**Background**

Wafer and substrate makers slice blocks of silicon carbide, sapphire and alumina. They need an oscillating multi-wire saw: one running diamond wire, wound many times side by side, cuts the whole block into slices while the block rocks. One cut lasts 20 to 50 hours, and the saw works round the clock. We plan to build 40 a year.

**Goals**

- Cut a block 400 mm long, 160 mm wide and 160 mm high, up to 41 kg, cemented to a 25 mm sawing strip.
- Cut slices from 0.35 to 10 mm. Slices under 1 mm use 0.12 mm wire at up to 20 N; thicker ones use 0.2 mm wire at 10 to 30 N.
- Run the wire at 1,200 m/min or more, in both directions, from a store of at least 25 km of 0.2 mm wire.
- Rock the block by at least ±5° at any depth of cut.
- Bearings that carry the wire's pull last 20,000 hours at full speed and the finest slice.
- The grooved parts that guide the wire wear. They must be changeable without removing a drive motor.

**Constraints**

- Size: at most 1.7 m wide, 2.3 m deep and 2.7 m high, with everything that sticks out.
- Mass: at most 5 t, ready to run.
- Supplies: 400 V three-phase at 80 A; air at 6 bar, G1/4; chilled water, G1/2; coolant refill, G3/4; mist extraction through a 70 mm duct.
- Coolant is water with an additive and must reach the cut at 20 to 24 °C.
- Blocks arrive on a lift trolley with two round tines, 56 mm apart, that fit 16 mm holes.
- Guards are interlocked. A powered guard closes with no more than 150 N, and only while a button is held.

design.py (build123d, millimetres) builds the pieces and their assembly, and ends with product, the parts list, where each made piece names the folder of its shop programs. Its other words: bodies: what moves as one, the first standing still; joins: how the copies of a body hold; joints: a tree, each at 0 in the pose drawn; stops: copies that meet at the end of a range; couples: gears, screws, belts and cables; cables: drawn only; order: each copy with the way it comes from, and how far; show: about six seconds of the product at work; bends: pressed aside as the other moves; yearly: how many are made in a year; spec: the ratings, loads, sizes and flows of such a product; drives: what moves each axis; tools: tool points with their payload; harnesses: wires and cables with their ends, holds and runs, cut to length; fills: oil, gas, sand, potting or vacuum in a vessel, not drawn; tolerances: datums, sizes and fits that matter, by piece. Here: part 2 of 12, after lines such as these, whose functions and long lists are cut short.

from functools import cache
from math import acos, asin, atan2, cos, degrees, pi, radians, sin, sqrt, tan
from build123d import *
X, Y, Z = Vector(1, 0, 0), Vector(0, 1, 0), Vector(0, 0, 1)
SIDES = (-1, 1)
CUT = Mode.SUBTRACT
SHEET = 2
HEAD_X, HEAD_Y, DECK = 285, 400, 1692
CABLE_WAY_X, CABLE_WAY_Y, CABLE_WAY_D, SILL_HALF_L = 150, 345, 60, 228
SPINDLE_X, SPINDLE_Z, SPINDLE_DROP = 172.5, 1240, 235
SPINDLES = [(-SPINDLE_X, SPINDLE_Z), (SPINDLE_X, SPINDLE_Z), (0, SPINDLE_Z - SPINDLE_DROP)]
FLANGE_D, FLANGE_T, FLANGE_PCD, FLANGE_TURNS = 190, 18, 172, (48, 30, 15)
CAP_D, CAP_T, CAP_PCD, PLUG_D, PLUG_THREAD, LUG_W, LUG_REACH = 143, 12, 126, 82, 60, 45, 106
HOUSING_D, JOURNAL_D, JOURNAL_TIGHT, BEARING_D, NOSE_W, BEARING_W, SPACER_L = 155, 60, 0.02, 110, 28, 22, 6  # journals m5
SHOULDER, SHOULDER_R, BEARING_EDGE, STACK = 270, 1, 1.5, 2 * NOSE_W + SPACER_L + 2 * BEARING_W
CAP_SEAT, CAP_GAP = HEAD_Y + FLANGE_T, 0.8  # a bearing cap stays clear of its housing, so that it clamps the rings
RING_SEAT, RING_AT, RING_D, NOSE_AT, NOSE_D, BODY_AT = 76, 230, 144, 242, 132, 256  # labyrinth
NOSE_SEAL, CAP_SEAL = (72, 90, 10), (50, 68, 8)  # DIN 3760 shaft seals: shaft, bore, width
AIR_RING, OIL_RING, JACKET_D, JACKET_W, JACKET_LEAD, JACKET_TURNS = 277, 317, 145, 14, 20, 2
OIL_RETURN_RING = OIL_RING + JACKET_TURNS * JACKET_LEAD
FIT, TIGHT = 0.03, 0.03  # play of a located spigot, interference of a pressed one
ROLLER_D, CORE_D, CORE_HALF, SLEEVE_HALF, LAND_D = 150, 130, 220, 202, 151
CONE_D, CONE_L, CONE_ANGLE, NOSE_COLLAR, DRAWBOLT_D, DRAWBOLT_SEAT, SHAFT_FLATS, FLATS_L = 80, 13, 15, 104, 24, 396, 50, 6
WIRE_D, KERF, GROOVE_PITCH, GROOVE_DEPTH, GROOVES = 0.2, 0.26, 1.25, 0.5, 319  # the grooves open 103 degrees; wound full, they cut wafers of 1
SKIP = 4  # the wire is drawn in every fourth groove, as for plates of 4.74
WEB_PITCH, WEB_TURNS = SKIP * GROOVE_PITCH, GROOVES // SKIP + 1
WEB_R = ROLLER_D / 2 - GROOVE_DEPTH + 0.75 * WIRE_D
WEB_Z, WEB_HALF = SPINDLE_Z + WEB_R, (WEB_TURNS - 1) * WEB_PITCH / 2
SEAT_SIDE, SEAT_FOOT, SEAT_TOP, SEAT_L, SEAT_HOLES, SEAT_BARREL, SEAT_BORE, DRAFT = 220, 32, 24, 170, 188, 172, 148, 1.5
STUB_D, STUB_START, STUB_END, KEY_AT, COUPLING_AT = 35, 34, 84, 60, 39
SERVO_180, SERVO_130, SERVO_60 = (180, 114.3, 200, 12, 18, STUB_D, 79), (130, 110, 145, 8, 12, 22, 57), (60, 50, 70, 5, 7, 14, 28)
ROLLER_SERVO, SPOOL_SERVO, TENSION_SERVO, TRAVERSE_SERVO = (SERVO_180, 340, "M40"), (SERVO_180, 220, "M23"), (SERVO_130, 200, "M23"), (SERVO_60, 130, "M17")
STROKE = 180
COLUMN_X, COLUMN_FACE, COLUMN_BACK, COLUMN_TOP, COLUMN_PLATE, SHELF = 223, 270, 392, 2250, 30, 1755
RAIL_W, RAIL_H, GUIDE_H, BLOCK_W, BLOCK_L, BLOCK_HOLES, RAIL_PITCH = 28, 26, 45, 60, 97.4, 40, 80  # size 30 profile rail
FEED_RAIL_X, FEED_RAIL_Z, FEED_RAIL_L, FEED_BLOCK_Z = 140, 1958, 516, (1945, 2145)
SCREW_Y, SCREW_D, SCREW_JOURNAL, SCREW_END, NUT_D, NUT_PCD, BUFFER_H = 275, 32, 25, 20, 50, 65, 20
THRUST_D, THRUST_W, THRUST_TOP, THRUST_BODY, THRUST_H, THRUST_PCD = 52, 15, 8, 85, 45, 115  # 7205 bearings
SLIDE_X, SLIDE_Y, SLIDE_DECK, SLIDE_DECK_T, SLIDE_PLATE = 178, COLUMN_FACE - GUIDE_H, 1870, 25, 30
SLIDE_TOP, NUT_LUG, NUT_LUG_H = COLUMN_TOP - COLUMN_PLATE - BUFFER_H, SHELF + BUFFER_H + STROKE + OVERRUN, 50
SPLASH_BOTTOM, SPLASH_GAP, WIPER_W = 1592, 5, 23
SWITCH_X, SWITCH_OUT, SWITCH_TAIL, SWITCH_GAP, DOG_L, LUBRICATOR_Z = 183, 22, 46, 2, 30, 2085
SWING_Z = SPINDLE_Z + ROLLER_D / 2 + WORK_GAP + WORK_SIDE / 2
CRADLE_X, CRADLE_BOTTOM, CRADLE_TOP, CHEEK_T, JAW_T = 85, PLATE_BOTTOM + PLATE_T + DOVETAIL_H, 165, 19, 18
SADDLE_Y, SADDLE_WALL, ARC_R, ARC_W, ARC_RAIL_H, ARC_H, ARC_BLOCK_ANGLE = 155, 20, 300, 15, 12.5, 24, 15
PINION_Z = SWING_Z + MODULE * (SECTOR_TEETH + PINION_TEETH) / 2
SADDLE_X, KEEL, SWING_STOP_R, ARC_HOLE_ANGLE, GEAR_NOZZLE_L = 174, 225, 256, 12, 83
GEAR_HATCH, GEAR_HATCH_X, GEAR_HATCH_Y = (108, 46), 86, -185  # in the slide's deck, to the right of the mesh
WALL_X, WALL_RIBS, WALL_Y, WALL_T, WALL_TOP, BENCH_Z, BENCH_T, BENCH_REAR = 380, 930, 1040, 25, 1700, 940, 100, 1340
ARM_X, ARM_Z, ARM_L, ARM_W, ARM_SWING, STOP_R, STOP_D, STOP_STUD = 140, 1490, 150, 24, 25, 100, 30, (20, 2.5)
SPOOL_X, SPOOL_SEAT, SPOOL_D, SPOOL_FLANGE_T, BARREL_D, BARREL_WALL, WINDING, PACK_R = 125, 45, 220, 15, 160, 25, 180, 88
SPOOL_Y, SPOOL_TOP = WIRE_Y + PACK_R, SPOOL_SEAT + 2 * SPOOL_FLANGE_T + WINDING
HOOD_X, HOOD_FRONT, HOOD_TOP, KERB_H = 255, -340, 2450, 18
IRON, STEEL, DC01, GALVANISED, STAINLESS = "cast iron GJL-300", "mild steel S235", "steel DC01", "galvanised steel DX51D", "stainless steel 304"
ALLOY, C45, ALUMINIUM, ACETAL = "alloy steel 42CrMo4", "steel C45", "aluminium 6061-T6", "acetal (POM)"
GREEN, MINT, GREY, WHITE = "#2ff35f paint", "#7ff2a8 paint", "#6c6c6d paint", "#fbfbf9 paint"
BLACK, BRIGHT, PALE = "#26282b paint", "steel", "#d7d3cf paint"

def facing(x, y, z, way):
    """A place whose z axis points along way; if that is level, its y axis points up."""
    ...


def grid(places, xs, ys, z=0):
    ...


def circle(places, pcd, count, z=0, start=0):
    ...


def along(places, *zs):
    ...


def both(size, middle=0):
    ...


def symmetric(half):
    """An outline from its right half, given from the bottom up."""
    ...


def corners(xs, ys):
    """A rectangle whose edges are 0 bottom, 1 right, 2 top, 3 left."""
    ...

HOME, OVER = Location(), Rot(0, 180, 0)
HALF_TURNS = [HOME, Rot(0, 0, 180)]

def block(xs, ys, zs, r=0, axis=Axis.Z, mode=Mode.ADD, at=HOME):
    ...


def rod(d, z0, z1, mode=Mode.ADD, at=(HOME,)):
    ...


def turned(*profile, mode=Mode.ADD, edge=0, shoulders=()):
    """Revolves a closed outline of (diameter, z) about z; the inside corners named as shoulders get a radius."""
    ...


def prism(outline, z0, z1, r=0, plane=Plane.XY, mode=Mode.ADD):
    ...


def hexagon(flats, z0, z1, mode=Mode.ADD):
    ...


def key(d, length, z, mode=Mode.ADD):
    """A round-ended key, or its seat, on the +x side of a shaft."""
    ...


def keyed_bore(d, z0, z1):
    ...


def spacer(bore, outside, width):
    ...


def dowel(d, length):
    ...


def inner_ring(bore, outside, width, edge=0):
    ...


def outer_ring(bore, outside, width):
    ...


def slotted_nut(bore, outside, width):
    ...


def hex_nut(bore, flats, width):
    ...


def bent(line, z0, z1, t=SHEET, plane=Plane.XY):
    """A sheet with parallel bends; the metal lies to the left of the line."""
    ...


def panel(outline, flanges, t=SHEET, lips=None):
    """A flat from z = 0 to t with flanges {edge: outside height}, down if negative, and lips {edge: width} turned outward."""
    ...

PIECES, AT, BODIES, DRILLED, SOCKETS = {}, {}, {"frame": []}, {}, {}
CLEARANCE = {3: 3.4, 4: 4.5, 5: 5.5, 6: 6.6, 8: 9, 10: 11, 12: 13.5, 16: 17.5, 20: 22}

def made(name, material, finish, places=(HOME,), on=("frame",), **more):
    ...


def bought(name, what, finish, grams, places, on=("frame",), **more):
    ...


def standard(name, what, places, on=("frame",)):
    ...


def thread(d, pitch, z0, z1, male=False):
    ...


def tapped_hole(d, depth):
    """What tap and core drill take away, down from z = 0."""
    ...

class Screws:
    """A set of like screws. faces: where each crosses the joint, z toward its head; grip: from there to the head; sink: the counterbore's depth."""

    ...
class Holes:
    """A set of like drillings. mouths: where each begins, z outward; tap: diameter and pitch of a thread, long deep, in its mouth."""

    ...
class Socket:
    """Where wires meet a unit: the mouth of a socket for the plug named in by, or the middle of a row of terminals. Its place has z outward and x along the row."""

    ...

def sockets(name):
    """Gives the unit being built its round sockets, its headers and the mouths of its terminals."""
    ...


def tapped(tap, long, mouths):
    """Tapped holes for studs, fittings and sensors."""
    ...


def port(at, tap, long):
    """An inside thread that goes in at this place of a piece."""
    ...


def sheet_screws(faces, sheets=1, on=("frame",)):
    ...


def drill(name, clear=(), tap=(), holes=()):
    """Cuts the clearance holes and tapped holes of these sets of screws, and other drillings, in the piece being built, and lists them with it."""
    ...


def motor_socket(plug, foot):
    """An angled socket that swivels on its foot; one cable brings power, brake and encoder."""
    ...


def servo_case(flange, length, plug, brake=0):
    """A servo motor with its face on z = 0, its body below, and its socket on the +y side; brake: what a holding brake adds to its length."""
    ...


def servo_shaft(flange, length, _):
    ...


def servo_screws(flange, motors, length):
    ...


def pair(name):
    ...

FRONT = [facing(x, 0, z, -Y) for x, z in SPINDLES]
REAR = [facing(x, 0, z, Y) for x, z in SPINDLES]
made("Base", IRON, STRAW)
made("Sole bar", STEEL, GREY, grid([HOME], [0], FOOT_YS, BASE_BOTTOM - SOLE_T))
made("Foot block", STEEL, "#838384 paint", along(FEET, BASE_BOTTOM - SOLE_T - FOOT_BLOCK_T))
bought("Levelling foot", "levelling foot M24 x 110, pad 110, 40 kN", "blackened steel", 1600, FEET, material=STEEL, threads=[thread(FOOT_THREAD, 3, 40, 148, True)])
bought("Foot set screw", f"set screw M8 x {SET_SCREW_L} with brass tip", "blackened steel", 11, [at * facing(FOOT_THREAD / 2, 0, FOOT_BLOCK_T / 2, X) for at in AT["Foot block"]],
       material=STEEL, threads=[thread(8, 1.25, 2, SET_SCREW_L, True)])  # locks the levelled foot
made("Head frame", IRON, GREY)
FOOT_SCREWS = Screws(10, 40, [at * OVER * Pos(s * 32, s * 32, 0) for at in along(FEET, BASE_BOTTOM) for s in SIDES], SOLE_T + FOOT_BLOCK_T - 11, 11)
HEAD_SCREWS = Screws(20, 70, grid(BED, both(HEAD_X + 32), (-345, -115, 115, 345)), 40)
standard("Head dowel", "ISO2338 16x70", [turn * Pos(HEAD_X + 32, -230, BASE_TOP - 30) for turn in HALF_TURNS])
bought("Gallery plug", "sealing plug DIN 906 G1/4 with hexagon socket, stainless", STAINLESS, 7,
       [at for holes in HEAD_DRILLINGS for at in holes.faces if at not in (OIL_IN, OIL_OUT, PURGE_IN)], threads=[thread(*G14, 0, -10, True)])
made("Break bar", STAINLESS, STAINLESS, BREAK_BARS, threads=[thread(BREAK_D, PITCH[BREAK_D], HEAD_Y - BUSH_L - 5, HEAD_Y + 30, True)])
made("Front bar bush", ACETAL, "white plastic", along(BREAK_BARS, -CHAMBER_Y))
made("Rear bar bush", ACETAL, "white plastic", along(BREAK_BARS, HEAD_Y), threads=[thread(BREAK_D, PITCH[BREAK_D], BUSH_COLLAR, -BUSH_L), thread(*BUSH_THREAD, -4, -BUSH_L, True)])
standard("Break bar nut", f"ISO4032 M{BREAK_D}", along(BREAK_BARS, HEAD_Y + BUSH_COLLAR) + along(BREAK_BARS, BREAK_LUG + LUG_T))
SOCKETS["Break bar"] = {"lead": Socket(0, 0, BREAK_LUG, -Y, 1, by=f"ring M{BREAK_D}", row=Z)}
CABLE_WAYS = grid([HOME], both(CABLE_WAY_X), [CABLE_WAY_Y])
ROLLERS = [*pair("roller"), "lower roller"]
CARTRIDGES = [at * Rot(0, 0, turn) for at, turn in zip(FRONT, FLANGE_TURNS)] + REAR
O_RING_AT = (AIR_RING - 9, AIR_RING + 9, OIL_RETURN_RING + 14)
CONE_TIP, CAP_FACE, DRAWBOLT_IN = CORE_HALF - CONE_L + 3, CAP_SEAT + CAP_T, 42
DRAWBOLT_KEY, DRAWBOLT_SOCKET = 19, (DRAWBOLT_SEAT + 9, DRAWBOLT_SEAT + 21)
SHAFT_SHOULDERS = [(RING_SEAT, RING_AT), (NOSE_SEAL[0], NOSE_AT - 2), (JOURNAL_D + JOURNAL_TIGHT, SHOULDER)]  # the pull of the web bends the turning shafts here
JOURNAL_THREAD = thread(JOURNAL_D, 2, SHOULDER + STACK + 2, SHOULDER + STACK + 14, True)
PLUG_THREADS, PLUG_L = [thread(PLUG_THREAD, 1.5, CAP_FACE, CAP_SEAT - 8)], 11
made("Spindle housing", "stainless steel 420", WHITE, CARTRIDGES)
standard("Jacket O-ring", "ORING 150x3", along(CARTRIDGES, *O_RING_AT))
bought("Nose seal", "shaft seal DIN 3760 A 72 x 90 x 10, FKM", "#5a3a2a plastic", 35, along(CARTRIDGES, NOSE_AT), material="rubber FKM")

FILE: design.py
# Two roller bearings at each nose carry the web: C = 250 kN a pair against 18.5 kN at the finest pitch, 30,000 hours at full speed. The rear 7212 pair, back to back,
# locates the roller, and the front end floats. They are greased for life between their seals
NOSE_BEARING, REAR_BEARING = "matched pair of cylindrical roller bearings NU 2212 E, 60 x 110 x 56", "matched pair of angular contact ball bearings 7212 DB, 60 x 110 x 44"
bought("Nose bearing outer", NOSE_BEARING, BRIGHT, 1500, along(FRONT + REAR, SHOULDER))
bought("Nose bearing inner", NOSE_BEARING, BRIGHT, 660, AT["Nose bearing outer"], 2 * ROLLERS)
bought("Front bearing outer", "cylindrical roller bearing NU 212, 60 x 110 x 22", BRIGHT, 540, along(FRONT, SHOULDER + STACK - BEARING_W))
bought("Front bearing inner", "cylindrical roller bearing NU 212, 60 x 110 x 22", BRIGHT, 280, AT["Front bearing outer"], ROLLERS)
bought("Rear bearing outer", REAR_BEARING, BRIGHT, 1040, along(REAR, SHOULDER + STACK - 2 * BEARING_W))
bought("Rear bearing inner", REAR_BEARING, BRIGHT, 560, AT["Rear bearing outer"], ROLLERS)
made("Front outer spacer", C45, BRIGHT, along(FRONT, SHOULDER + 2 * NOSE_W))
made("Front inner spacer", C45, BRIGHT, AT["Front outer spacer"], ROLLERS)
made("Rear outer spacer", C45, BRIGHT, along(REAR, SHOULDER + 2 * NOSE_W))
made("Rear inner spacer", C45, BRIGHT, AT["Rear outer spacer"], ROLLERS)
bought("Spindle lock nut", "self-locking shaft nut KMK 12, M60 x 2", "blackened steel", 170, along(FRONT + REAR, SHOULDER + STACK), 2 * ROLLERS, threads=[thread(JOURNAL_D, 2, 0, 11)])
made("Front shaft", ALLOY, BRIGHT, FRONT, ROLLERS, threads=[JOURNAL_THREAD])
made("Rear shaft", ALLOY, BRIGHT, REAR, ROLLERS, threads=[JOURNAL_THREAD, thread(DRAWBOLT_D, 3, CONE_TIP, CONE_TIP + DRAWBOLT_IN + 8)])
made("Labyrinth ring", STAINLESS, STAINLESS, FRONT + REAR, 2 * ROLLERS)
made("Drawbolt", ALLOY, "blackened steel", FRONT, ROLLERS, threads=[thread(DRAWBOLT_D, 3, 10 - CONE_TIP, -CONE_TIP - DRAWBOLT_IN, True)])
made("Roller core", C45, BRIGHT, REAR, ROLLERS)
made("Upper roller sleeve", "cast polyurethane", "#e6dcc0 plastic", REAR[:2], ROLLERS[:2])
made("Lower roller sleeve", "cast polyurethane", "#e6dcc0 plastic", REAR[2:], ROLLERS[2:])
# For eye bolts, or the fork of the lift trolley that carries a roller in and out; two opposite in each land, for balance
LAND_HOLES = tapped((8, 1.25), 14, [REAR[0] * turn * facing(LAND_D / 2, 0, z, X) for turn in HALF_TURNS for z in both((SLEEVE_HALF + CORE_HALF) / 2)])
bought("Wire web", "diamond wire 0.2, nickel bonded, 111 m on the rollers", "#55585c paint", 27, [HOME], material="spring steel")
made("Left front cap", STAINLESS, PALE, FRONT[:1], threads=PLUG_THREADS)
made("Right front cap", STAINLESS, PALE, FRONT[1:2], threads=PLUG_THREADS)
made("Lower front cap", STAINLESS, PALE, FRONT[2:], threads=PLUG_THREADS)
made("Cap lug", STAINLESS, PALE, [at * turn for at, turn in zip(FRONT, HALF_TURNS)])
made("Rear cap", STAINLESS, STAINLESS, REAR)
bought("Cap seal", "shaft seal DIN 3760 A 50 x 68 x 8, FKM", "#5a3a2a plastic", 20, along(REAR, CAP_FACE - CAP_SEAL[2]), material="rubber FKM")
made("Drawbolt plug", ALUMINIUM, "#d1daec paint", along(FRONT, CAP_FACE), threads=[thread(PLUG_THREAD, 1.5, -3, -PLUG_L, True)])
HOUSING_SCREWS = Screws(8, 25, circle(CARTRIDGES, FLANGE_PCD, 6, HEAD_Y), FLANGE_T - 8.5, 8.5)
JACKING_HOLES = tapped((8, 1.25), FLANGE_T, circle(CARTRIDGES[:1], FLANGE_PCD, 2, CAP_SEAT, 90))
CAP_SCREWS = Screws(6, 16, circle(CARTRIDGES, CAP_PCD, 6, CAP_SEAT, 30), CAP_T - 6.5, 6.5)
LUG_SCREWS = Screws(4, 30, grid([at * facing(CAP_D / 2, 0, CAP_SEAT + 5.5, X) for at in AT["Cap lug"]], both(9), [0]), 24, LUG_REACH - CAP_D / 2 - 24)
# Purge air goes from its ring groove inward, and along the housing into the labyrinth's gap
PURGE_R = NOSE_D / 2 - 5
PURGE_HOLES = [Holes(4, HOUSING_D / 2 - PURGE_R + 1, [CARTRIDGES[0] * facing(HOUSING_D / 2, 0, AIR_RING, X)]),
               Holes(3, AIR_RING - NOSE_AT, [CARTRIDGES[0] * facing(PURGE_R, 0, NOSE_AT, -Z)])]


def cone(z):
    return (CONE_D - 2 * (CORE_HALF - z) * tan(radians(CONE_ANGLE)), z)


@cache
def spindle_housing_blank():
    body, (land, seal, seal_w) = HOUSING_D - FIT, NOSE_SEAL
    with BuildPart() as p:
        turned((land + 2, NOSE_AT + seal_w), (seal, NOSE_AT + seal_w), (seal, NOSE_AT + 1.5), (seal + 1, NOSE_AT), (NOSE_D, NOSE_AT), (NOSE_D, BODY_AT),
               (HOUSING_D - 3, BODY_AT), (body, BODY_AT + 4), (body, HEAD_Y), (FLANGE_D, HEAD_Y), (FLANGE_D, CAP_SEAT - 1), (FLANGE_D - 2, CAP_SEAT),
               (BEARING_D + 2, CAP_SEAT), (BEARING_D, CAP_SEAT - 2), (BEARING_D, SHOULDER), (98, SHOULDER), (98, SHOULDER - 2), (land + 2, SHOULDER - 2), edge=0.5)
        for zs in ((O_RING_AT[1] + 5, OIL_RING + JACKET_W / 2 + 0.5), both(JACKET_W / 2 + 0.5, OIL_RETURN_RING)):
            turned(*corners((JACKET_D, HOUSING_D), zs), mode=CUT)
        turned(*corners((HOUSING_D - 6, HOUSING_D), both(3, AIR_RING)), mode=CUT)
        for z in O_RING_AT:
            turned(*corners((150.2, HOUSING_D), both(2, z)), mode=CUT)
    return p.part


@cache
def make_spindle_housing():
    with BuildPart(mode=Mode.PRIVATE) as lap:  # the cooling oil winds round the bearings from one ring groove to the other
        with BuildSketch(Plane.XZ):
            Polygon(*corners((JACKET_D / 2 + 0.5, HOUSING_D / 2 + 1), both(JACKET_W / 2)), align=None)
        sweep(path=Edge.make_helix(JACKET_LEAD, JACKET_LEAD, HOUSING_D / 2), is_frenet=True)
    with BuildPart() as p:
        add(spindle_housing_blank())
        for k in range(JACKET_TURNS):
            add(Pos(0, 0, OIL_RING + k * JACKET_LEAD) * lap.part, mode=CUT)
        drill("Spindle housing", [HOUSING_SCREWS], [CAP_SCREWS], [*PURGE_HOLES, JACKING_HOLES])
    return p.part


def shaft_seal(shaft, bore, width):
    """Its back lies on z = 0, and its lip on the shaft."""
    with BuildPart() as p:
        turned((shaft + 3, 0), (bore + 0.08, 0), (bore + 0.08, width), (bore - 4, width), (bore - 4, 2), (shaft + 7, 2), (shaft + 6, width - 1), (shaft + 2, width - 1),
               (shaft, width - 2), (shaft, width - 3))
    return p.part


@cache
def make_nose_seal():
    return shaft_seal(*NOSE_SEAL)


@cache
def make_cap_seal():
    return shaft_seal(*CAP_SEAL)


@cache
def make_labyrinth_ring():
    """Shrunk on the shaft; its rim reaches over the housing's nose and flings the coolant off."""
    bore, back = RING_SEAT - 2 * TIGHT, NOSE_AT - 2
    with BuildPart() as p:
        turned((bore, RING_AT), (RING_D, RING_AT), (RING_D, BODY_AT - 3), (NOSE_D + 1, BODY_AT - 3), (NOSE_D + 1, back), (bore, back), edge=1)
    return p.part


@cache
def make_jacket_o_ring():
    with BuildPart() as p:
        Torus(76.5, 1.5)
    return p.part


@cache
def make_nose_bearing_outer():
    return outer_ring(JOURNAL_D, BEARING_D, 2 * NOSE_W)


@cache
def make_nose_bearing_inner():
    return inner_ring(JOURNAL_D, BEARING_D, 2 * NOSE_W, BEARING_EDGE)


@cache
def make_front_bearing_outer():
    return outer_ring(JOURNAL_D, BEARING_D, BEARING_W)


@cache
def make_front_bearing_inner():
    return inner_ring(JOURNAL_D, BEARING_D, BEARING_W, BEARING_EDGE)


@cache
def make_front_outer_spacer():
    return spacer(98, BEARING_D - 0.05, SPACER_L + BEARING_W)


@cache
def make_front_inner_spacer():
    return spacer(JOURNAL_D + 0.1, 72, SPACER_L + BEARING_W)


@cache
def make_rear_bearing_outer():
    return outer_ring(JOURNAL_D, BEARING_D, 2 * BEARING_W)


@cache
def make_rear_bearing_inner():
    return inner_ring(JOURNAL_D, BEARING_D, 2 * BEARING_W, BEARING_EDGE)


@cache
def make_rear_outer_spacer():
    return spacer(98, BEARING_D - 0.05, SPACER_L)


@cache
def make_rear_inner_spacer():
    return spacer(JOURNAL_D + 0.1, 72, SPACER_L)


@cache
def make_spindle_lock_nut():
    return slotted_nut(JOURNAL_D, 80, 11)


def shaft_nose():
    """Short cone that centres the roller, collar that it is drawn against, seat for the labyrinth ring, the seal's land, and the journal as far as the lock nut's thread."""
    land, nut, journal = NOSE_SEAL[0], SHOULDER + STACK, JOURNAL_D + JOURNAL_TIGHT
    return [(0, CONE_TIP), cone(CONE_TIP), cone(CORE_HALF), (NOSE_COLLAR, CORE_HALF), (NOSE_COLLAR, RING_AT), (RING_SEAT, RING_AT), (RING_SEAT, NOSE_AT - 2), (land, NOSE_AT - 2),
            (land, SHOULDER - 3), (land - 2, SHOULDER), (journal, SHOULDER), (journal, nut - 3), (JOURNAL_D - 3, nut - 3), (JOURNAL_D - 3, nut + 2), (JOURNAL_D, nut + 2)]


@cache
def make_front_shaft():
    with BuildPart() as p:
        turned(*shaft_nose(), (JOURNAL_D, DRAWBOLT_SEAT - 2), (JOURNAL_D - 4, DRAWBOLT_SEAT), (0, DRAWBOLT_SEAT), edge=0.5, shoulders=SHAFT_SHOULDERS)
        rod(DRAWBOLT_D + 1, 0, DRAWBOLT_SEAT, CUT)
        for turn in HALF_TURNS:  # a fork tube holds these flats while the drawbolt is tightened to 400 N m
            block((SHAFT_FLATS / 2, JOURNAL_D), both(JOURNAL_D), (DRAWBOLT_SEAT - FLATS_L, DRAWBOLT_SEAT), mode=CUT, at=turn)
    return p.part


@cache
def make_rear_shaft():
    neck, step, stub, end = CAP_SEAL[0], SHOULDER + STACK + 14, HEAD_Y + STUB_START, HEAD_Y + STUB_END
    with BuildPart() as p:
        turned(*shaft_nose(), (JOURNAL_D, step), (neck, step + 5), (neck, stub - 2), (neck - 2, stub), (STUB_D, stub), (STUB_D, end - 1), (STUB_D - 2, end), (0, end),
               edge=0.5, shoulders=[*SHAFT_SHOULDERS, (STUB_D, stub)])
        key(STUB_D, 40, HEAD_Y + KEY_AT, CUT)
        add(Pos(0, 0, CONE_TIP) * OVER * tapped_hole(DRAWBOLT_D, DRAWBOLT_IN + 8), mode=CUT)
    return p.part


@cache
def drawbolt_blank():
    tip, top = -CONE_TIP - DRAWBOLT_IN, DRAWBOLT_SOCKET[1]
    with BuildPart() as p:
        turned((0, tip), (DRAWBOLT_D - 4, tip), (DRAWBOLT_D, tip + 2), (DRAWBOLT_D, DRAWBOLT_SEAT), (44, DRAWBOLT_SEAT), (44, top), (0, top), edge=1)
    return p.part


@cache
def make_drawbolt():
    with BuildPart() as p:
        add(drawbolt_blank())
        drill("Drawbolt", holes=[Holes(DRAWBOLT_KEY + 0.25, 13, along(FRONT[:1], DRAWBOLT_SOCKET[1]))])
        hexagon(DRAWBOLT_KEY, *DRAWBOLT_SOCKET, CUT)
    return p.part


@cache
def make_roller_core():
    """It rests on its two steel lands, which stand proud of the grooves."""
    end = [(60, CORE_HALF - CONE_L), cone(CORE_HALF - CONE_L), cone(CORE_HALF - 1), (CONE_D + 2, CORE_HALF),
           (LAND_D - 1, CORE_HALF), (LAND_D, CORE_HALF - 0.5), (LAND_D, SLEEVE_HALF), (CORE_D, SLEEVE_HALF)]
    with BuildPart() as p:
        turned(*end, *[(d, -z) for d, z in reversed(end)])
        drill("Roller core", holes=[LAND_HOLES])
    return p.part


def roller_sleeve(grooves):
    """Cast onto the primed core; then trued and grooved with the roller on its own cones, the grooves counted from the core's rear face."""
    middles = [(k - (grooves - 1) / 2) * GROOVE_PITCH for k in range(grooves)]
    vees = [(ROLLER_D, -grooves * GROOVE_PITCH / 2)] + [v for z in middles for v in ((ROLLER_D - 2 * GROOVE_DEPTH, z), (ROLLER_D, z + GROOVE_PITCH / 2))]
    with BuildPart() as p:
        turned((CORE_D, -SLEEVE_HALF), (ROLLER_D, -SLEEVE_HALF), *vees, (ROLLER_D, SLEEVE_HALF), (CORE_D, SLEEVE_HALF))
    return p.part


@cache
def make_upper_roller_sleeve():
    return roller_sleeve(GROOVES)


@cache
def make_lower_roller_sleeve():
    """Its grooves lie half a pitch on, so that the wire advances under the web and crosses the block square."""
    return roller_sleeve(GROOVES - 1)


@cache
def make_wire_web():
    """One wire, wound over the left and right rollers and under the lower one, a pitch further back at each turn."""
    flank = degrees(atan2(SPINDLE_X, SPINDLE_DROP))
    wraps = [(1, 90, -flank, 0), (2, -flank, flank - 180, (SKIP // 2 + 0.5) * GROOVE_PITCH), (0, flank + 180, 90, WEB_PITCH)]

    def on_roller(k, angle, y):
        return (SPINDLES[k][0] + WEB_R * cos(radians(angle)), y - WEB_HALF, SPINDLES[k][1] + WEB_R * sin(radians(angle)))

    with BuildLine():
        top = Line(on_roller(0, 90, 0), on_roller(1, 90, 0))
        arcs = [ThreePointArc([on_roller(k, angle, y) for angle in (start, (start + end) / 2, end)]) for k, start, end, y in wraps]
        spans = [Line(a @ 1, b @ 0) for a, b in zip(arcs, arcs[1:])]
    turn = [top, arcs[0], spans[0], arcs[1], spans[1], arcs[2]]
    path = Wire([Pos(0, k * WEB_PITCH, 0) * edge.edge() for k in range(WEB_TURNS) for edge in turn][:-5])
    with BuildPart() as p:
        with BuildSketch(Plane(top @ 0, z_dir=X)):
            RegularPolygon(WIRE_D / 2, 6, major_radius=False)
        sweep(path=path, clean=False)
    return p.part


def spindle_cap(name, bore, tap=(), seal=None):
    reach = SHOULDER + STACK
    mouth = [(bore, CAP_FACE - seal[2]), (seal[1], CAP_FACE - seal[2]), (seal[1], CAP_FACE - 1.5), (seal[1] + 1, CAP_FACE)] if seal else [(bore, CAP_FACE)]
    with BuildPart() as p:
        turned(*mouth, (CAP_D, CAP_FACE), (CAP_D, CAP_SEAT + CAP_GAP), (BEARING_D - 0.05, CAP_SEAT + CAP_GAP), (BEARING_D - 0.05, reach + 1), (BEARING_D - 2, reach),
               (98, reach), (98, CAP_SEAT - 8), (bore, CAP_SEAT - 8), edge=0.5)
        drill(name, [CAP_SCREWS], tap)
    return p.part


@cache
def make_cap_lug():
    """It reaches over the housing's flange to the bar between the spindles."""
    with BuildPart() as p:
        block((CAP_D / 2 - 8, LUG_REACH), both(LUG_W / 2), (HEAD_Y + 0.5, CAP_FACE), 3)
        rod(CAP_D, CAP_SEAT, CAP_FACE, CUT)
        rod(FLANGE_D + 1, HEAD_Y, CAP_SEAT + 0.5, CUT)
        drill("Cap lug", [LUG_SCREWS])
        rod(CLEARANCE[4], -2, 0, CUT, [AT["Cap lug"][0].inverse() * at for at in LUG_SCREWS.faces])
    return p.part


@cache
def make_left_front_cap():
    return spindle_cap("Left front cap", PLUG_THREAD, [LUG_SCREWS])


@cache
def make_right_front_cap():
    return spindle_cap("Right front cap", PLUG_THREAD, [LUG_SCREWS])


@cache
def make_lower_front_cap():
    return spindle_cap("Lower front cap", PLUG_THREAD)


@cache
def make_rear_cap():
    return spindle_cap("Rear cap", CAP_SEAL[0] + 2, seal=CAP_SEAL)


@cache
def make_drawbolt_plug():
    with BuildPart() as p:
        turned((0, -PLUG_L), (PLUG_THREAD - 2, -PLUG_L), (PLUG_THREAD, 1 - PLUG_L), (PLUG_THREAD, -3), (PLUG_THREAD - 2.5, -3), (PLUG_THREAD - 2.5, 0),
               (PLUG_D, 0), (PLUG_D, 14), (PLUG_D - 4, 16), (0, 16))
        drill("Drawbolt plug", holes=[Holes(6, 8, [AT["Drawbolt plug"][0] * facing(0, -PLUG_D / 2, 7, -Y)])])  # for a pin spanner
    return p.part


# ---------------------------------------------------------------- Motor seats, couplings and motors of rollers and spools

SPOOLS = pair("spool")
REELS = [Pos(s * SPOOL_X, SPOOL_Y, BENCH_Z) for s in SIDES]
SEATS = along(REAR, HEAD_Y) + [at * OVER for at in along(REELS, -BENCH_T)]
MOTORS = [at * Rot(180, 0, 0) for at in along(SEATS, SEAT_L)]
SEAT_FLANGES = [(SEAT_SIDE, 0, SEAT_FOOT, 14), (SERVO_180[0], SEAT_L - SEAT_TOP, SEAT_L, 20)]  # side, from, to, corner radius
ROLLER_MOTOR, SPOOL_MOTOR = "servo motor 400 V 11 kW, 35 N m, 3000 rpm, flange 180", "servo motor 400 V 5.5 kW with brake, 17.5 N m, 3000 rpm, flange 180"

made("Motor seat", IRON, GREY, SEATS)
bought("Shaft key", "parallel key DIN 6885 A 10 x 8 x 40", BRIGHT, 24, along(SEATS, KEY_AT), ROLLERS + SPOOLS)
bought("Disc coupling", "disc coupling with clamp hubs 35 / 35, 120 N m", "aluminium", 1300, along(SEATS, COUPLING_AT), ROLLERS + SPOOLS)
bought("Roller motor case", ROLLER_MOTOR, BLACK, 41000, MOTORS[:3])
bought("Roller motor shaft", ROLLER_MOTOR, BRIGHT, 1900, MOTORS[:3], ROLLERS)
bought("Spool motor case", SPOOL_MOTOR, BLACK, 27000, MOTORS[3:])
bought("Spool motor shaft", SPOOL_MOTOR, BRIGHT, 1400, MOTORS[3:], SPOOLS)
SEAT_SCREWS = Screws(12, 55, grid(SEATS, both(SEAT_HOLES / 2), both(SEAT_HOLES / 2)), SEAT_FOOT)
MOTOR_SCREWS = servo_screws(SERVO_180, MOTORS, 40)


def seat_flange(side, z0, z1, r):
    half, lean = side / 2, side / 2 * tan(radians(DRAFT))
    with BuildSketch(Plane.XY.offset(z0)) as section:
        Polygon(*symmetric([(half - lean, -half), (half, 0), (half - lean, half)]), align=None)
        fillet([v for v in section.vertices() if abs(v.Y) > 1], r)
    extrude(section.sketch, z1 - z0)


def seat_windows(reach, mode):
    """They give a way to the coupling's screws."""
    block(both(40), both(reach), (SEAT_FOOT + 14, SEAT_L - SEAT_TOP - 14), 15, Axis.Y, mode)


def seat_bore():
    neck = SEAT_L - SEAT_TOP
    turned((0, 0), (FLANGE_D + 2, 0), (FLANGE_D + 0.05, 1), (FLANGE_D + 0.05, FLANGE_T + 1), (SEAT_BORE, FLANGE_T + 1), (SEAT_BORE, neck - 8), (SEAT_BORE - 16, neck),
           (SERVO_180[1], neck), (SERVO_180[1], SEAT_L), (0, SEAT_L), mode=CUT)


@cache
def make_motor_seat():
    with BuildPart() as p:
        rod(SEAT_BARREL, 0, SEAT_L)
        for sizes in SEAT_FLANGES:
            seat_flange(*sizes)
        seat_bore()
        seat_windows(SEAT_SIDE, CUT)
        drill("Motor seat", [SEAT_SCREWS], [MOTOR_SCREWS])
    return p.part


@cache
def make_shaft_key():
    with BuildPart() as p:
        key(STUB_D, 40, 0)
    return p.part


@cache
def make_disc_coupling():
    with BuildPart() as p:
        rod(82, 0, 100)
        for z in (36, 60):
            turned(*corners((64, 82), (z, z + 4)), mode=CUT)
        keyed_bore(STUB_D, 0, 100)
    return p.part


@cache
def make_roller_motor_case():
    return servo_case(*ROLLER_SERVO)


@cache
def make_roller_motor_shaft():
    return servo_shaft(*ROLLER_SERVO)


@cache
def make_spool_motor_case():
    return servo_case(*SPOOL_SERVO, brake=45)


@cache
def make_spool_motor_shaft():
    return servo_shaft(*SPOOL_SERVO)


# ---------------------------------------------------------------- Feed axis

SLIDE, SCREW, CRADLE, PINION = ["slide"], ["feed screw"], ["cradle"], ["pinion"]
FEED_RAILS = [facing(s * FEED_RAIL_X, COLUMN_FACE, FEED_RAIL_Z, -Y) for s in SIDES]
FEED_BLOCKS = [at * turn for rail, turn in zip(FEED_RAILS, reversed(HALF_TURNS)) for at in grid([rail], [0], [z - FEED_RAIL_Z for z in FEED_BLOCK_Z])]
SCREW_AXIS = [Pos(0, SCREW_Y, 0)]
THRUST = along(SCREW_AXIS, COLUMN_TOP)
THRUST_BEARINGS = along(THRUST, THRUST_TOP - 2 * THRUST_W, THRUST_TOP - THRUST_W)
BUFFERS = [at * OVER for at in grid(SCREW_AXIS, both(44), [0], NUT_LUG)] + grid([HOME], both(80), [SLIDE_Y - SLIDE_PLATE / 2], SLIDE_TOP)
FEED_GUIDE, BALL_SCREW = "linear guide size 30, rail 516 with two blocks", "ball screw 32 x 5 with flanged nut DIN 69051"
FEED_MOTOR = "servo gear motor 400 V 750 W with brake, right-angle planetary 20:1, hollow shaft 20"
FEED_KEY_AT, FEED_SOCKET = THRUST_H + 26, ("M23", facing(-40, -210, 95, -X))
DOG_Z = sum(FEED_BLOCK_Z) / 2
FEED_SWITCHES = [facing(SWITCH_X, COLUMN_FACE, z, -Y) for z in (DOG_Z + DOG_L / 2 - 2, DOG_Z - DOG_L / 2 - 2 - STROKE)]  # home, and the lower limit
LIMIT_SWITCH = "inductive limit switch M12 x 1 with lock nut, 24 V, flush, range 4 mm"
BLOCK_NIPPLE, NUT_NIPPLE = facing(BLOCK_W / 2, 0, 36, X) * Rot(0, 0, 90), Pos(0, -NUT_PCD / 2, 12) * Rot(0, 0, -90)
LUBRICATOR = facing(0, SLIDE_Y - SLIDE_PLATE, LUBRICATOR_Z, -Y)
GREASE_OUTLETS = [facing(s * 45, y, 50, s * X) for s in SIDES for y in both(6)] + [facing(0, -18, z, -Y) for z in (50, 68)]

made("Feed column", IRON, GREY)
bought("Feed rail", FEED_GUIDE, BRIGHT, 2300, FEED_RAILS)
bought("Feed block", FEED_GUIDE, BRIGHT, 880, FEED_BLOCKS, SLIDE)
made("Feed slide", IRON, GREY, on=SLIDE)
bought("Feed buffer", "polyurethane buffer 20 x 20, stud M6", "black plastic", 14, BUFFERS, SLIDE, threads=[thread(6, 1, 0, -12, True)])
bought("Ball screw", BALL_SCREW, BRIGHT, 3300, THRUST, SCREW)
bought("Ball nut", BALL_SCREW, BRIGHT, 700, along(SCREW_AXIS, NUT_LUG + NUT_LUG_H), SLIDE)

bought("Tail bearing outer", "cylindrical roller bearing NU 205, 25 x 52 x 15", BRIGHT, 90, along(SCREW_AXIS, SHELF - THRUST_W - 5))
bought("Tail bearing inner", "cylindrical roller bearing NU 205, 25 x 52 x 15", BRIGHT, 45, AT["Tail bearing outer"], SCREW)
made("Thrust housing", C45, "blackened steel", THRUST)
bought("Thrust bearing outer", "angular contact ball bearing 7205, 25 x 52 x 15", BRIGHT, 85, THRUST_BEARINGS)
bought("Thrust bearing inner", "angular contact ball bearing 7205, 25 x 52 x 15", BRIGHT, 45, THRUST_BEARINGS, SCREW)
made("Thrust cap", C45, "blackened steel", along(THRUST, THRUST_TOP))
bought("Thrust lock nut", "self-locking slotted shaft nut KMK 5, M25 x 1.5", "blackened steel", 28, along(THRUST, THRUST_TOP), SCREW, threads=[thread(SCREW_JOURNAL, 1.5, 0, 9)])
PIECES["Ball screw"]["threads"] = [thread(SCREW_JOURNAL, 1.5, THRUST_TOP - 1, THRUST_TOP + 10, True)]
bought("Feed key", "parallel key DIN 6885 A 6 x 6 x 32", BRIGHT, 9, along(THRUST, FEED_KEY_AT), SCREW)
bought("Feed motor case", FEED_MOTOR, BLACK, 8600, along(THRUST, THRUST_H))
bought("Feed motor output", FEED_MOTOR, BRIGHT, 300, along(THRUST, THRUST_H), SCREW)
made("Splash sheet", STAINLESS, STAINLESS, HALF_TURNS, SLIDE)
made("Wiper", "rubber NBR", "black rubber", [Pos(0, 0, DECK)])
made("Wiper frame", STAINLESS, STAINLESS, [Pos(0, 0, DECK + SHEET)])
made("Splash floor", STAINLESS, STAINLESS, along(HALF_TURNS, SPLASH_BOTTOM), SLIDE)
standard("Column dowel", "ISO2338 10x50", grid([HOME], both(COLUMN_X + 14), [175], DECK - 20))
bought("Limit switch", LIMIT_SWITCH, "nickel", 30, FEED_SWITCHES, threads=[thread(12, 1, 0, -36, True)])
made("Switch dog", STEEL, "zinc steel", [facing(SWITCH_X, SLIDE_Y, DOG_Z, Y)], SLIDE)
bought("Lubricator", "grease pump 24 V 5 W with cartridge of 250 ml and six metered outlets 4", "light grey plastic", 1100, [LUBRICATOR], SLIDE)
bought("Grease elbow", "push-in elbow 4, M6", "nickel", 5, [at * BLOCK_NIPPLE for at in FEED_BLOCKS] + [AT["Ball nut"][0] * NUT_NIPPLE], SLIDE, threads=[thread(6, 1, 0, -5, True)])
PIECES["Feed block"]["threads"], PIECES["Ball nut"]["threads"] = [port(BLOCK_NIPPLE, (6, 1), 7)], [port(NUT_NIPPLE, (6, 1), 7)]
SOCKETS["Limit switch"], SOCKETS["Lubricator"] = {"lead": Socket(0, 0, -SWITCH_TAIL, -Z, 4, by="M8")}, {"lead": Socket(0, 30, 96, Z, 4, by="M12")}
SPLITTER_X, SPLITTER_L, POCKET_Y = CABLE_WAY_X - 15, 130, COLUMN_FACE + 35
SPLITTER_PORTS = ["feed bottom", "left swing", "right swing", "lubricator", "feed top"]
bought("Sensor splitter", "passive distribution box, five M8 ports to M12, IP 67", "black plastic", 110, [facing(SPLITTER_X, POCKET_Y, 1970, Y)])
SOCKETS["Sensor splitter"] = {"lead": Socket(0, -SPLITTER_L / 2 - 14, 13, -Y, 8, by="M12"), **{name: Socket(0, 20 * k - 40, 28, Z, 4, by="M8") for k, name in enumerate(SPLITTER_PORTS)}}
SPLITTER_SCREWS = Screws(5, 25, grid(AT["Sensor splitter"], [0], both(SPLITTER_L / 2 - 9)), 16, 6)
COLUMN_DOWELS = Holes(10, 55, along(AT["Column dowel"], 50), reamed=True)
DOG_SCREWS = Screws(5, 25, grid(AT["Switch dog"], [18], both(7)), 15, 6, SLIDE)
LUBRICATOR_SCREWS = Screws(6, 16, grid([LUBRICATOR], both(48), [45]), 6, on=SLIDE)
FLOOR_SCREWS = sheet_screws(grid([turn * facing(SLIDE_X - SHEET, 0, SPLASH_BOTTOM + 15, X) for turn in HALF_TURNS], both(150), [0]), 2, SLIDE)
bought("Weld nut", "hexagon weld nut DIN 929 M5, A2", STAINLESS, 2, [at * OVER for at in FLOOR_SCREWS.faces], SLIDE, material=STAINLESS, threads=[thread(5, 0.8, 0, 4)])
COLUMN_SCREWS = Screws(12, 55, grid([HOME], both(COLUMN_X + 14), (-20, 110, 240, 370), DECK), COLUMN_PLATE)
RAIL_SCREWS = Screws(8, 30, grid(FEED_RAILS, [0], [k * RAIL_PITCH for k in range(-3, 4)]), RAIL_H - 12, 12)
SLIDE_SCREWS = Screws(8, 30, grid(FEED_BLOCKS, both(BLOCK_HOLES / 2), both(BLOCK_HOLES / 2), GUIDE_H), SLIDE_PLATE - 9, 9, SLIDE).into("Feed block")
NUT_SCREWS = Screws(8, 25, [at for turn in (-45, 0, 45) for at in circle(AT["Ball nut"], NUT_PCD, 2, start=turn)], 12, on=SLIDE)  # DIN 69051, hole pattern 1
THRUST_SCREWS = Screws(8, 50, circle(THRUST, THRUST_PCD, 4), THRUST_H - 9, 9)
THRUST_CAP_SCREWS = Screws(5, 16, circle(AT["Thrust cap"], 66, 4, start=45), 8)
FEED_MOTOR_SCREWS = Screws(8, 25, circle(THRUST, THRUST_PCD, 4, THRUST_H, 45), 12)
SPLASH_Z = SLIDE_DECK + SLIDE_DECK_T - 10
SPLASH_SCREWS = sheet_screws([face for turn in HALF_TURNS for face in grid([turn * facing(SLIDE_X, 0, SPLASH_Z, X)], both(150), [0])
                              + grid([turn * facing(0, -SLIDE_Y, SPLASH_Z, -Y)], both(90), [0])], on=SLIDE)
WIPER_SCREWS = Screws(5, 12, grid([HOME], both(SLIDE_X + 17), (-220, 0, 220), DECK) + grid([HOME], both(90), both(SLIDE_Y + 17), DECK), 2 * SHEET, button=True)


def guide_block(name, screws, *holes):
    with BuildPart() as p:
        block(both(BLOCK_W / 2), both(35), (6, GUIDE_H), 1.5, Axis.Y)
        block(both(BLOCK_W / 2 - 2), both(BLOCK_L / 2), (7, GUIDE_H - 2), 3, Axis.Y)  # end caps with wipers
        prism(rail_section(0.04), -BLOCK_L, BLOCK_L, plane=Plane.XZ, mode=CUT)
        drill(name, tap=[screws], holes=holes)
    return p.part


def rail_section(play=0):
    half = RAIL_W / 2 + play
    return symmetric([(half, 0), (half, 8), (half - 3, 11), (half - 3, 16), (half, 19), (half, RAIL_H - 2 + play), (half - 2, RAIL_H + play)])


@cache
def column_casting(stock=0):
    sole, foot, cheek, under, top = DECK - stock, DECK + COLUMN_PLATE, COLUMN_X - 18, COLUMN_TOP - COLUMN_PLATE, COLUMN_TOP + stock
    edge = FEED_RAIL_X - RAIL_W / 2
    with BuildPart() as p:
        block(both(COLUMN_X), (COLUMN_FACE + 3, COLUMN_BACK), (sole, top))
        block(both(70), (0, SCREW_Y + 62), (SHELF, under), 12, mode=CUT)  # channel for screw and nut
        block(both(COLUMN_X), (SLIDE_Y - SLIDE_PLATE - 5, COLUMN_BACK), (under, top))
        block(both(70), (SCREW_Y - 38, COLUMN_FACE + 20), (foot, SHELF), 10)
        for s in SIDES:
            block((s * 92, s * cheek), (POCKET_Y, COLUMN_BACK + 30), (foot, under), 12, None, CUT)
            block((s * cheek, s * (COLUMN_X + 27)), (-45, COLUMN_BACK), (sole, foot + stock))
            prism([(-45, foot), (COLUMN_FACE + 3, foot), (COLUMN_FACE + 3, under), (SLIDE_Y - SLIDE_PLATE - 5, under), (-45, foot + 40)], *sorted((s * cheek, s * COLUMN_X)), plane=Plane.YZ)
            block((s * (edge - 14), s * (SWITCH_X + 13)), (COLUMN_FACE - stock, COLUMN_FACE + 3), (sole, under))  # pad for the rail
            block((s * (edge - 14), s * (edge + stock)), (COLUMN_FACE - 4 - stock, COLUMN_FACE), (sole, under))  # and the shoulder that lines it up
        rod(50, -HOOD_X, HOOD_X, CUT, [facing(0, 205, under - 110, X)])  # for a sling
        rod(CABLE_WAY_D, sole, top, CUT, CABLE_WAYS)
        block((-COLUMN_X, -cheek + 20), (COLUMN_FACE - 20, COLUMN_BACK - 22), (foot + 40, foot + 125), 20, Axis.X, CUT)  # window for hoses and cables
        block((cheek - 10, COLUMN_X), (COLUMN_FACE + 40, COLUMN_BACK - 22), (foot + 60, foot + 125), 20, Axis.X, CUT)  # and one for the sensors' cables
        rod(THRUST_BODY - 2 * stock, under, top, CUT, SCREW_AXIS)
    return p.part


@cache
def make_feed_column():
    with BuildPart() as p:
        add(column_casting())
        rod(THRUST_D - TIGHT, DECK, SHELF - 5, CUT, SCREW_AXIS)
        rod(THRUST_D - 6, DECK, SHELF, CUT, SCREW_AXIS)
        drill("Feed column", [COLUMN_SCREWS], [RAIL_SCREWS, THRUST_SCREWS, SPLITTER_SCREWS], [COLUMN_DOWELS, tapped((12, 1), 36, FEED_SWITCHES), TIE_HOLES["Feed column"]])
    return p.part


@cache
def make_column_dowel():
    return dowel(10, 50)


@cache
def make_sensor_splitter():
    with BuildPart() as p:
        block(both(15), both(SPLITTER_L / 2), (0, 22), 4)
        rod(8, -6, 0, at=[SOCKETS["Sensor splitter"][name].place for name in SPLITTER_PORTS])
        sockets("Sensor splitter")
        drill("Sensor splitter", [SPLITTER_SCREWS])
    return p.part


@cache
def make_limit_switch():
    with BuildPart() as p:
        turned((0, -SWITCH_TAIL), (8, -SWITCH_TAIL), (8, -36), (12, -36), (12, SWITCH_OUT - 3), (10.5, SWITCH_OUT - 3), (10.5, SWITCH_OUT), (0, SWITCH_OUT))
        hexagon(17, 0, 4)
    return p.part


@cache
def make_switch_dog():
    with BuildPart() as p:
        block((-9, 25), both(DOG_L / 2), (0, GUIDE_H - SWITCH_OUT - SWITCH_GAP), 2)
        drill("Switch dog", [DOG_SCREWS])
    return p.part


@cache
def make_lubricator():
    with BuildPart() as p:
        block(both(56), (33, 57), (0, LUBRICATOR_SCREWS.grip), 5)
        block(both(39), (-12, 60), (0, 84), 10, Axis.Y)
        rod(72, 60, 112, at=[facing(0, 0, 44, Y)])  # cartridge
        sockets("Lubricator")
        rod(9, -8, 0, at=GREASE_OUTLETS)
        drill("Lubricator", [LUBRICATOR_SCREWS])
    return p.part


def push_in_elbow(tap, long, hose):
    """It screws into a port on z = 0, and takes the hose from +x."""
    mouth = push_in_mouth(hose)
    with BuildPart() as p:
        rod(tap[0], -long, 0)
        rod(tap[0] + 3, 0, 3.2 * hose)
        rod(2 * hose, -3.5 * hose, 0, at=[mouth])
        rod(0.7 * hose, -long, 2.5 * hose, CUT)
        rod(0.6 * hose, -3.5 * hose, 0, CUT, [mouth])
    return p.part


def push_in_mouth(hose):
    return facing(3.5 * hose, 0, 2 * hose, X)


@cache
def make_grease_elbow():
    return push_in_elbow((6, 1), 5, 4)


@cache
def make_feed_rail():
    with BuildPart() as p:
        prism(rail_section(), *both(FEED_RAIL_L / 2), plane=Plane.XZ)
        drill("Feed rail", [RAIL_SCREWS])
    return p.part


@cache
def make_feed_block():
    return guide_block("Feed block", SLIDE_SCREWS, tapped((6, 1), 7, AT["Grease elbow"][:1]))


@cache
def slide_casting(stock=0):
    top, front, keel, inner = SLIDE_DECK + SLIDE_DECK_T, SLIDE_Y - SLIDE_PLATE, SWING_Z + KEEL, SADDLE_Y - SADDLE_WALL
    x, y, c = SLIDE_X + stock, SLIDE_Y + stock, 6 + 2 * stock
    with BuildPart() as p:
        prism(symmetric([(x - c, -y), (x, c - y), (x, y - c), (x - c, y)]), SLIDE_DECK, top)
        block(both(SLIDE_X - 5), (front, SLIDE_Y + stock), (top, SLIDE_TOP + stock))
        block(both(55), (front + 5, SCREW_Y + 48), (NUT_LUG - stock, NUT_LUG + NUT_LUG_H + stock), 15)
        block(both(90), both(inner), (keel, SLIDE_DECK))
        for s in SIDES:
            block(both(SADDLE_X), (s * inner, s * (SADDLE_Y + stock)), (keel, SLIDE_DECK + 15), 12, Axis.Y)  # walls for the curved rails
            prism([(-SADDLE_Y, top), (front, top), (front, SLIDE_TOP - 20), (front - 30, SLIDE_TOP - 20), (-SADDLE_Y, top + 25)], *sorted((s * 70, s * 90)), plane=Plane.YZ)
        block(both(70), (-inner - 3, inner), (keel + SADDLE_WALL, top), 20, mode=CUT)  # well for the swing motor
        block(both(38), both(38), (-stock, 5), 8, at=SWING_DRIVE[0])
        block(*(both(size / 2) for size in GEAR_HATCH), (-SLIDE_DECK_T, 0), 10, mode=CUT, at=AT["Gear cover"][0])
        rod(40, -100, 100, CUT, [facing(0, 70, top + 110, X)])  # for a sling
        rod(40, -100, 100, CUT, [facing(0, front - 50, LUBRICATOR_Z, X)])  # for the grease lines
    return p.part


@cache
def make_feed_slide():
    with BuildPart() as p:
        add(slide_casting())
        rod(NUT_D + 0.1, NUT_LUG, NUT_LUG + NUT_LUG_H, CUT, SCREW_AXIS)
        rod(50, 0, SADDLE_WALL, CUT, SWING_DRIVE)
        drill("Feed slide", [SLIDE_SCREWS, SWING_MOTOR_SCREWS], [NUT_SCREWS, SPLASH_SCREWS, ARC_SCREWS, DOG_SCREWS, LUBRICATOR_SCREWS, GEAR_COVER_SCREWS],
              [tapped((6, 1), 14, BUFFERS), Holes(5, SLIDE_DECK_T, AT["Gear nozzle"], (6, 1), 7), tapped(STOP_STUD, SADDLE_WALL, SWING_STOPS), tapped((12, 1), SADDLE_WALL, SWING_SWITCHES),
               Holes(16, SLIDE_PLATE, [facing(0, SLIDE_Y - SLIDE_PLATE, NUT_LUG + NUT_LUG_H + 20, -Y)]), TIE_HOLES["Feed slide"]])
    return p.part


@cache
def make_feed_buffer():
    with BuildPart() as p:
        turned((0, -12), (6, -12), (6, 0), (20, 0), (20, BUFFER_H - 2), (16, BUFFER_H), (0, BUFFER_H))
    return p.part


@cache
def make_ball_screw():
    tail, neck, step, end = SHELF - 5 - COLUMN_TOP, THRUST_TOP - 2 * THRUST_W, THRUST_TOP + 10, THRUST_H + 48
    with BuildPart() as p:
        rod(SCREW_D, tail, neck)
        rod(SCREW_JOURNAL + 0.01, tail - THRUST_W - 2, tail)  # m5
        rod(SCREW_JOURNAL, neck, step)
        rod(SCREW_END, step, end)
        key(SCREW_END, 32, FEED_KEY_AT, CUT)
    return p.part


@cache
def make_ball_nut():
    with BuildPart() as p:
        turned((SCREW_D + 0.1, -42), (NUT_D, -42), (NUT_D, 0), (80, 0), (80, NUT_SCREWS.grip), (SCREW_D + 0.1, NUT_SCREWS.grip))
        drill("Ball nut", [NUT_SCREWS], holes=[tapped((6, 1), 7, AT["Grease elbow"][-1:])])
    return p.part


@cache
def make_tail_bearing_outer():
    return outer_ring(SCREW_JOURNAL, THRUST_D, THRUST_W)


@cache
def make_tail_bearing_inner():
    return inner_ring(SCREW_JOURNAL, THRUST_D, THRUST_W)


@cache
def make_thrust_bearing_outer():
    return outer_ring(SCREW_JOURNAL, THRUST_D, THRUST_W)


@cache
def make_thrust_bearing_inner():
    return inner_ring(SCREW_JOURNAL, THRUST_D, THRUST_W)


@cache
def make_thrust_housing():
    seat, floor = THRUST_TOP - 2 * THRUST_W, -COLUMN_PLATE
    with BuildPart() as p:
        turned((45, floor), (THRUST_BODY - 2, floor), (THRUST_BODY - FIT, floor + 2), (THRUST_BODY - FIT, 0), (140, 0), (140, THRUST_H), (80, THRUST_H), (80, THRUST_TOP - CAP_GAP),
               (THRUST_D, THRUST_TOP - CAP_GAP), (THRUST_D, seat), (45, seat), edge=0.5)
        drill("Thrust housing", [THRUST_SCREWS], [THRUST_CAP_SCREWS, FEED_MOTOR_SCREWS])
    return p.part


@cache
def make_thrust_cap():
    with BuildPart() as p:
        turned(*corners((45, 79), (0, THRUST_CAP_SCREWS.grip)), edge=0.5)
        drill("Thrust cap", [THRUST_CAP_SCREWS])
    return p.part


@cache
def make_thrust_lock_nut():
    return slotted_nut(SCREW_JOURNAL, 38, 9)


@cache
def make_feed_key():
    with BuildPart() as p:
        key(SCREW_END, 32, 0)
    return p.part


@cache
def make_feed_motor_case():
    with BuildPart() as p:
        rod(80, -4, 60)
        block(both(50), both(50), (0, FEED_MOTOR_SCREWS.grip), 8)
        rod(90, 50, 140)
        block(both(30), (-75, 0), (65, 125), 8, Axis.Y)
        block(both(40), (-250, -75), (55, 135), 10, Axis.Y)
        motor_socket(*FEED_SOCKET)
        rod(35.1, -0.1, 58, CUT)
        rod(27, -4, 0, CUT)
        drill("Feed motor case", [FEED_MOTOR_SCREWS])
    return p.part


@cache
def make_feed_motor_output():
    with BuildPart() as p:
        rod(35, 0, 57.9)
        keyed_bore(SCREW_END, 0, 52)
    return p.part


@cache
def make_splash_sheet():
    x, y = SLIDE_X + SHEET, SLIDE_Y + SHEET
    with BuildPart() as p:
        bent([(0.2 - SLIDE_X, -y), (x, -y), (x, y)], SPLASH_BOTTOM, SLIDE_DECK + SLIDE_DECK_T)
        drill("Splash sheet", [SPLASH_SCREWS, FLOOR_SCREWS])
    return p.part


@cache
def make_splash_floor():
    """One half of the box's floor; the cradle's cheeks swing in its slots, under the bellows."""
    with BuildPart() as p:
        panel(corners((0.2, SLIDE_X), both(SLIDE_Y - 2.5)), {1: 25})
        block((0.2, SLIDE_X - 2.5 * SHEET), both(SLIDE_Y - 0.2), (0, SHEET))
        for s in SIDES:
            block(both(CRADLE_X + 34), both(CHEEK_T / 2 + 1, s * (SADDLE_Y + ARC_H + CHEEK_T / 2)), (0, SHEET), 2, mode=CUT)
        drill("Splash floor", [FLOOR_SCREWS])
    return p.part


@cache
def make_weld_nut():
    return hex_nut(5, 10, 4)


def wiper_layer(name, gap):
    x, y = SLIDE_X + SHEET, SLIDE_Y + SHEET
    with BuildPart() as p:
        block(both(x + WIPER_W), both(y + WIPER_W), (0, SHEET), 8)
        block(both(x + gap), both(y + gap), (0, SHEET), 1 + gap, mode=CUT)
        drill(name, [WIPER_SCREWS])
    return p.part


@cache
def make_wiper():
    """Its lip presses on the splash sheets."""
    return wiper_layer("Wiper", -0.5)


@cache
def make_wiper_frame():
    return wiper_layer("Wiper frame", SPLASH_GAP)


# ---------------------------------------------------------------- Swing table

SWING_AXIS = [facing(0, 0, SWING_Z, -Y)]
ARCS = [facing(0, s * SADDLE_Y, SWING_Z, s * Y) for s in SIDES]
SWING_DRIVE = [facing(0, SADDLE_WALL - SADDLE_Y, PINION_Z, -Y)]
SWING_SOCKET = ("M17", facing(0, 30, -180, Y))
CURVED_GUIDE, SWING_MOTOR = "curved guide size 15, R300, 60 degrees, with two self-lubricating blocks", "servo gear motor 400 V 400 W with brake, planetary 20:1"


def on_arc(places, radius, angles, z=0):
    return [at * Rot(0, 0, angle) * Pos(0, radius, z) for at in places for angle in angles]


def stop_pins(name, places, on=("frame",)):
    bought(name, "stop pin 30 x 60, steel 8.8 with polyurethane sleeve, stud M20", "black plastic", 270, places, on, threads=[thread(*STOP_STUD, 0, -STOP_STUD[0], True)])


SWING_STOPS, SWING_SWITCHES = grid(ARCS[1:], [0], [SWING_STOP_R]), grid(ARCS[1:], both(43), [342])
stop_pins("Swing stop", SWING_STOPS, SLIDE)  # it stands in the rear cheek's window
bought("Limit switch", LIMIT_SWITCH, "nickel", 30, SWING_SWITCHES, SLIDE)  # the cheek uncovers one a degree before each end
bought("Curved rail", CURVED_GUIDE, BRIGHT, 430, ARCS, SLIDE)
bought("Curved block", CURVED_GUIDE, BRIGHT, 200, on_arc(ARCS, ARC_R, both(ARC_BLOCK_ANGLE)), CRADLE)
CHEEKS = along(ARCS, ARC_H)
made("Cradle cheek", STAINLESS, STAINLESS, CHEEKS[:1], CRADLE)
made("Rear cheek", STAINLESS, STAINLESS, CHEEKS[1:], CRADLE)
made("Cradle", STAINLESS, STAINLESS, SWING_AXIS, CRADLE)
made("Clamp jaw", STAINLESS, STAINLESS, SWING_AXIS, CRADLE)
made("Plate stop", STAINLESS, STAINLESS, along(CHEEKS, CHEEK_T), CRADLE)  # the front one comes off for loading
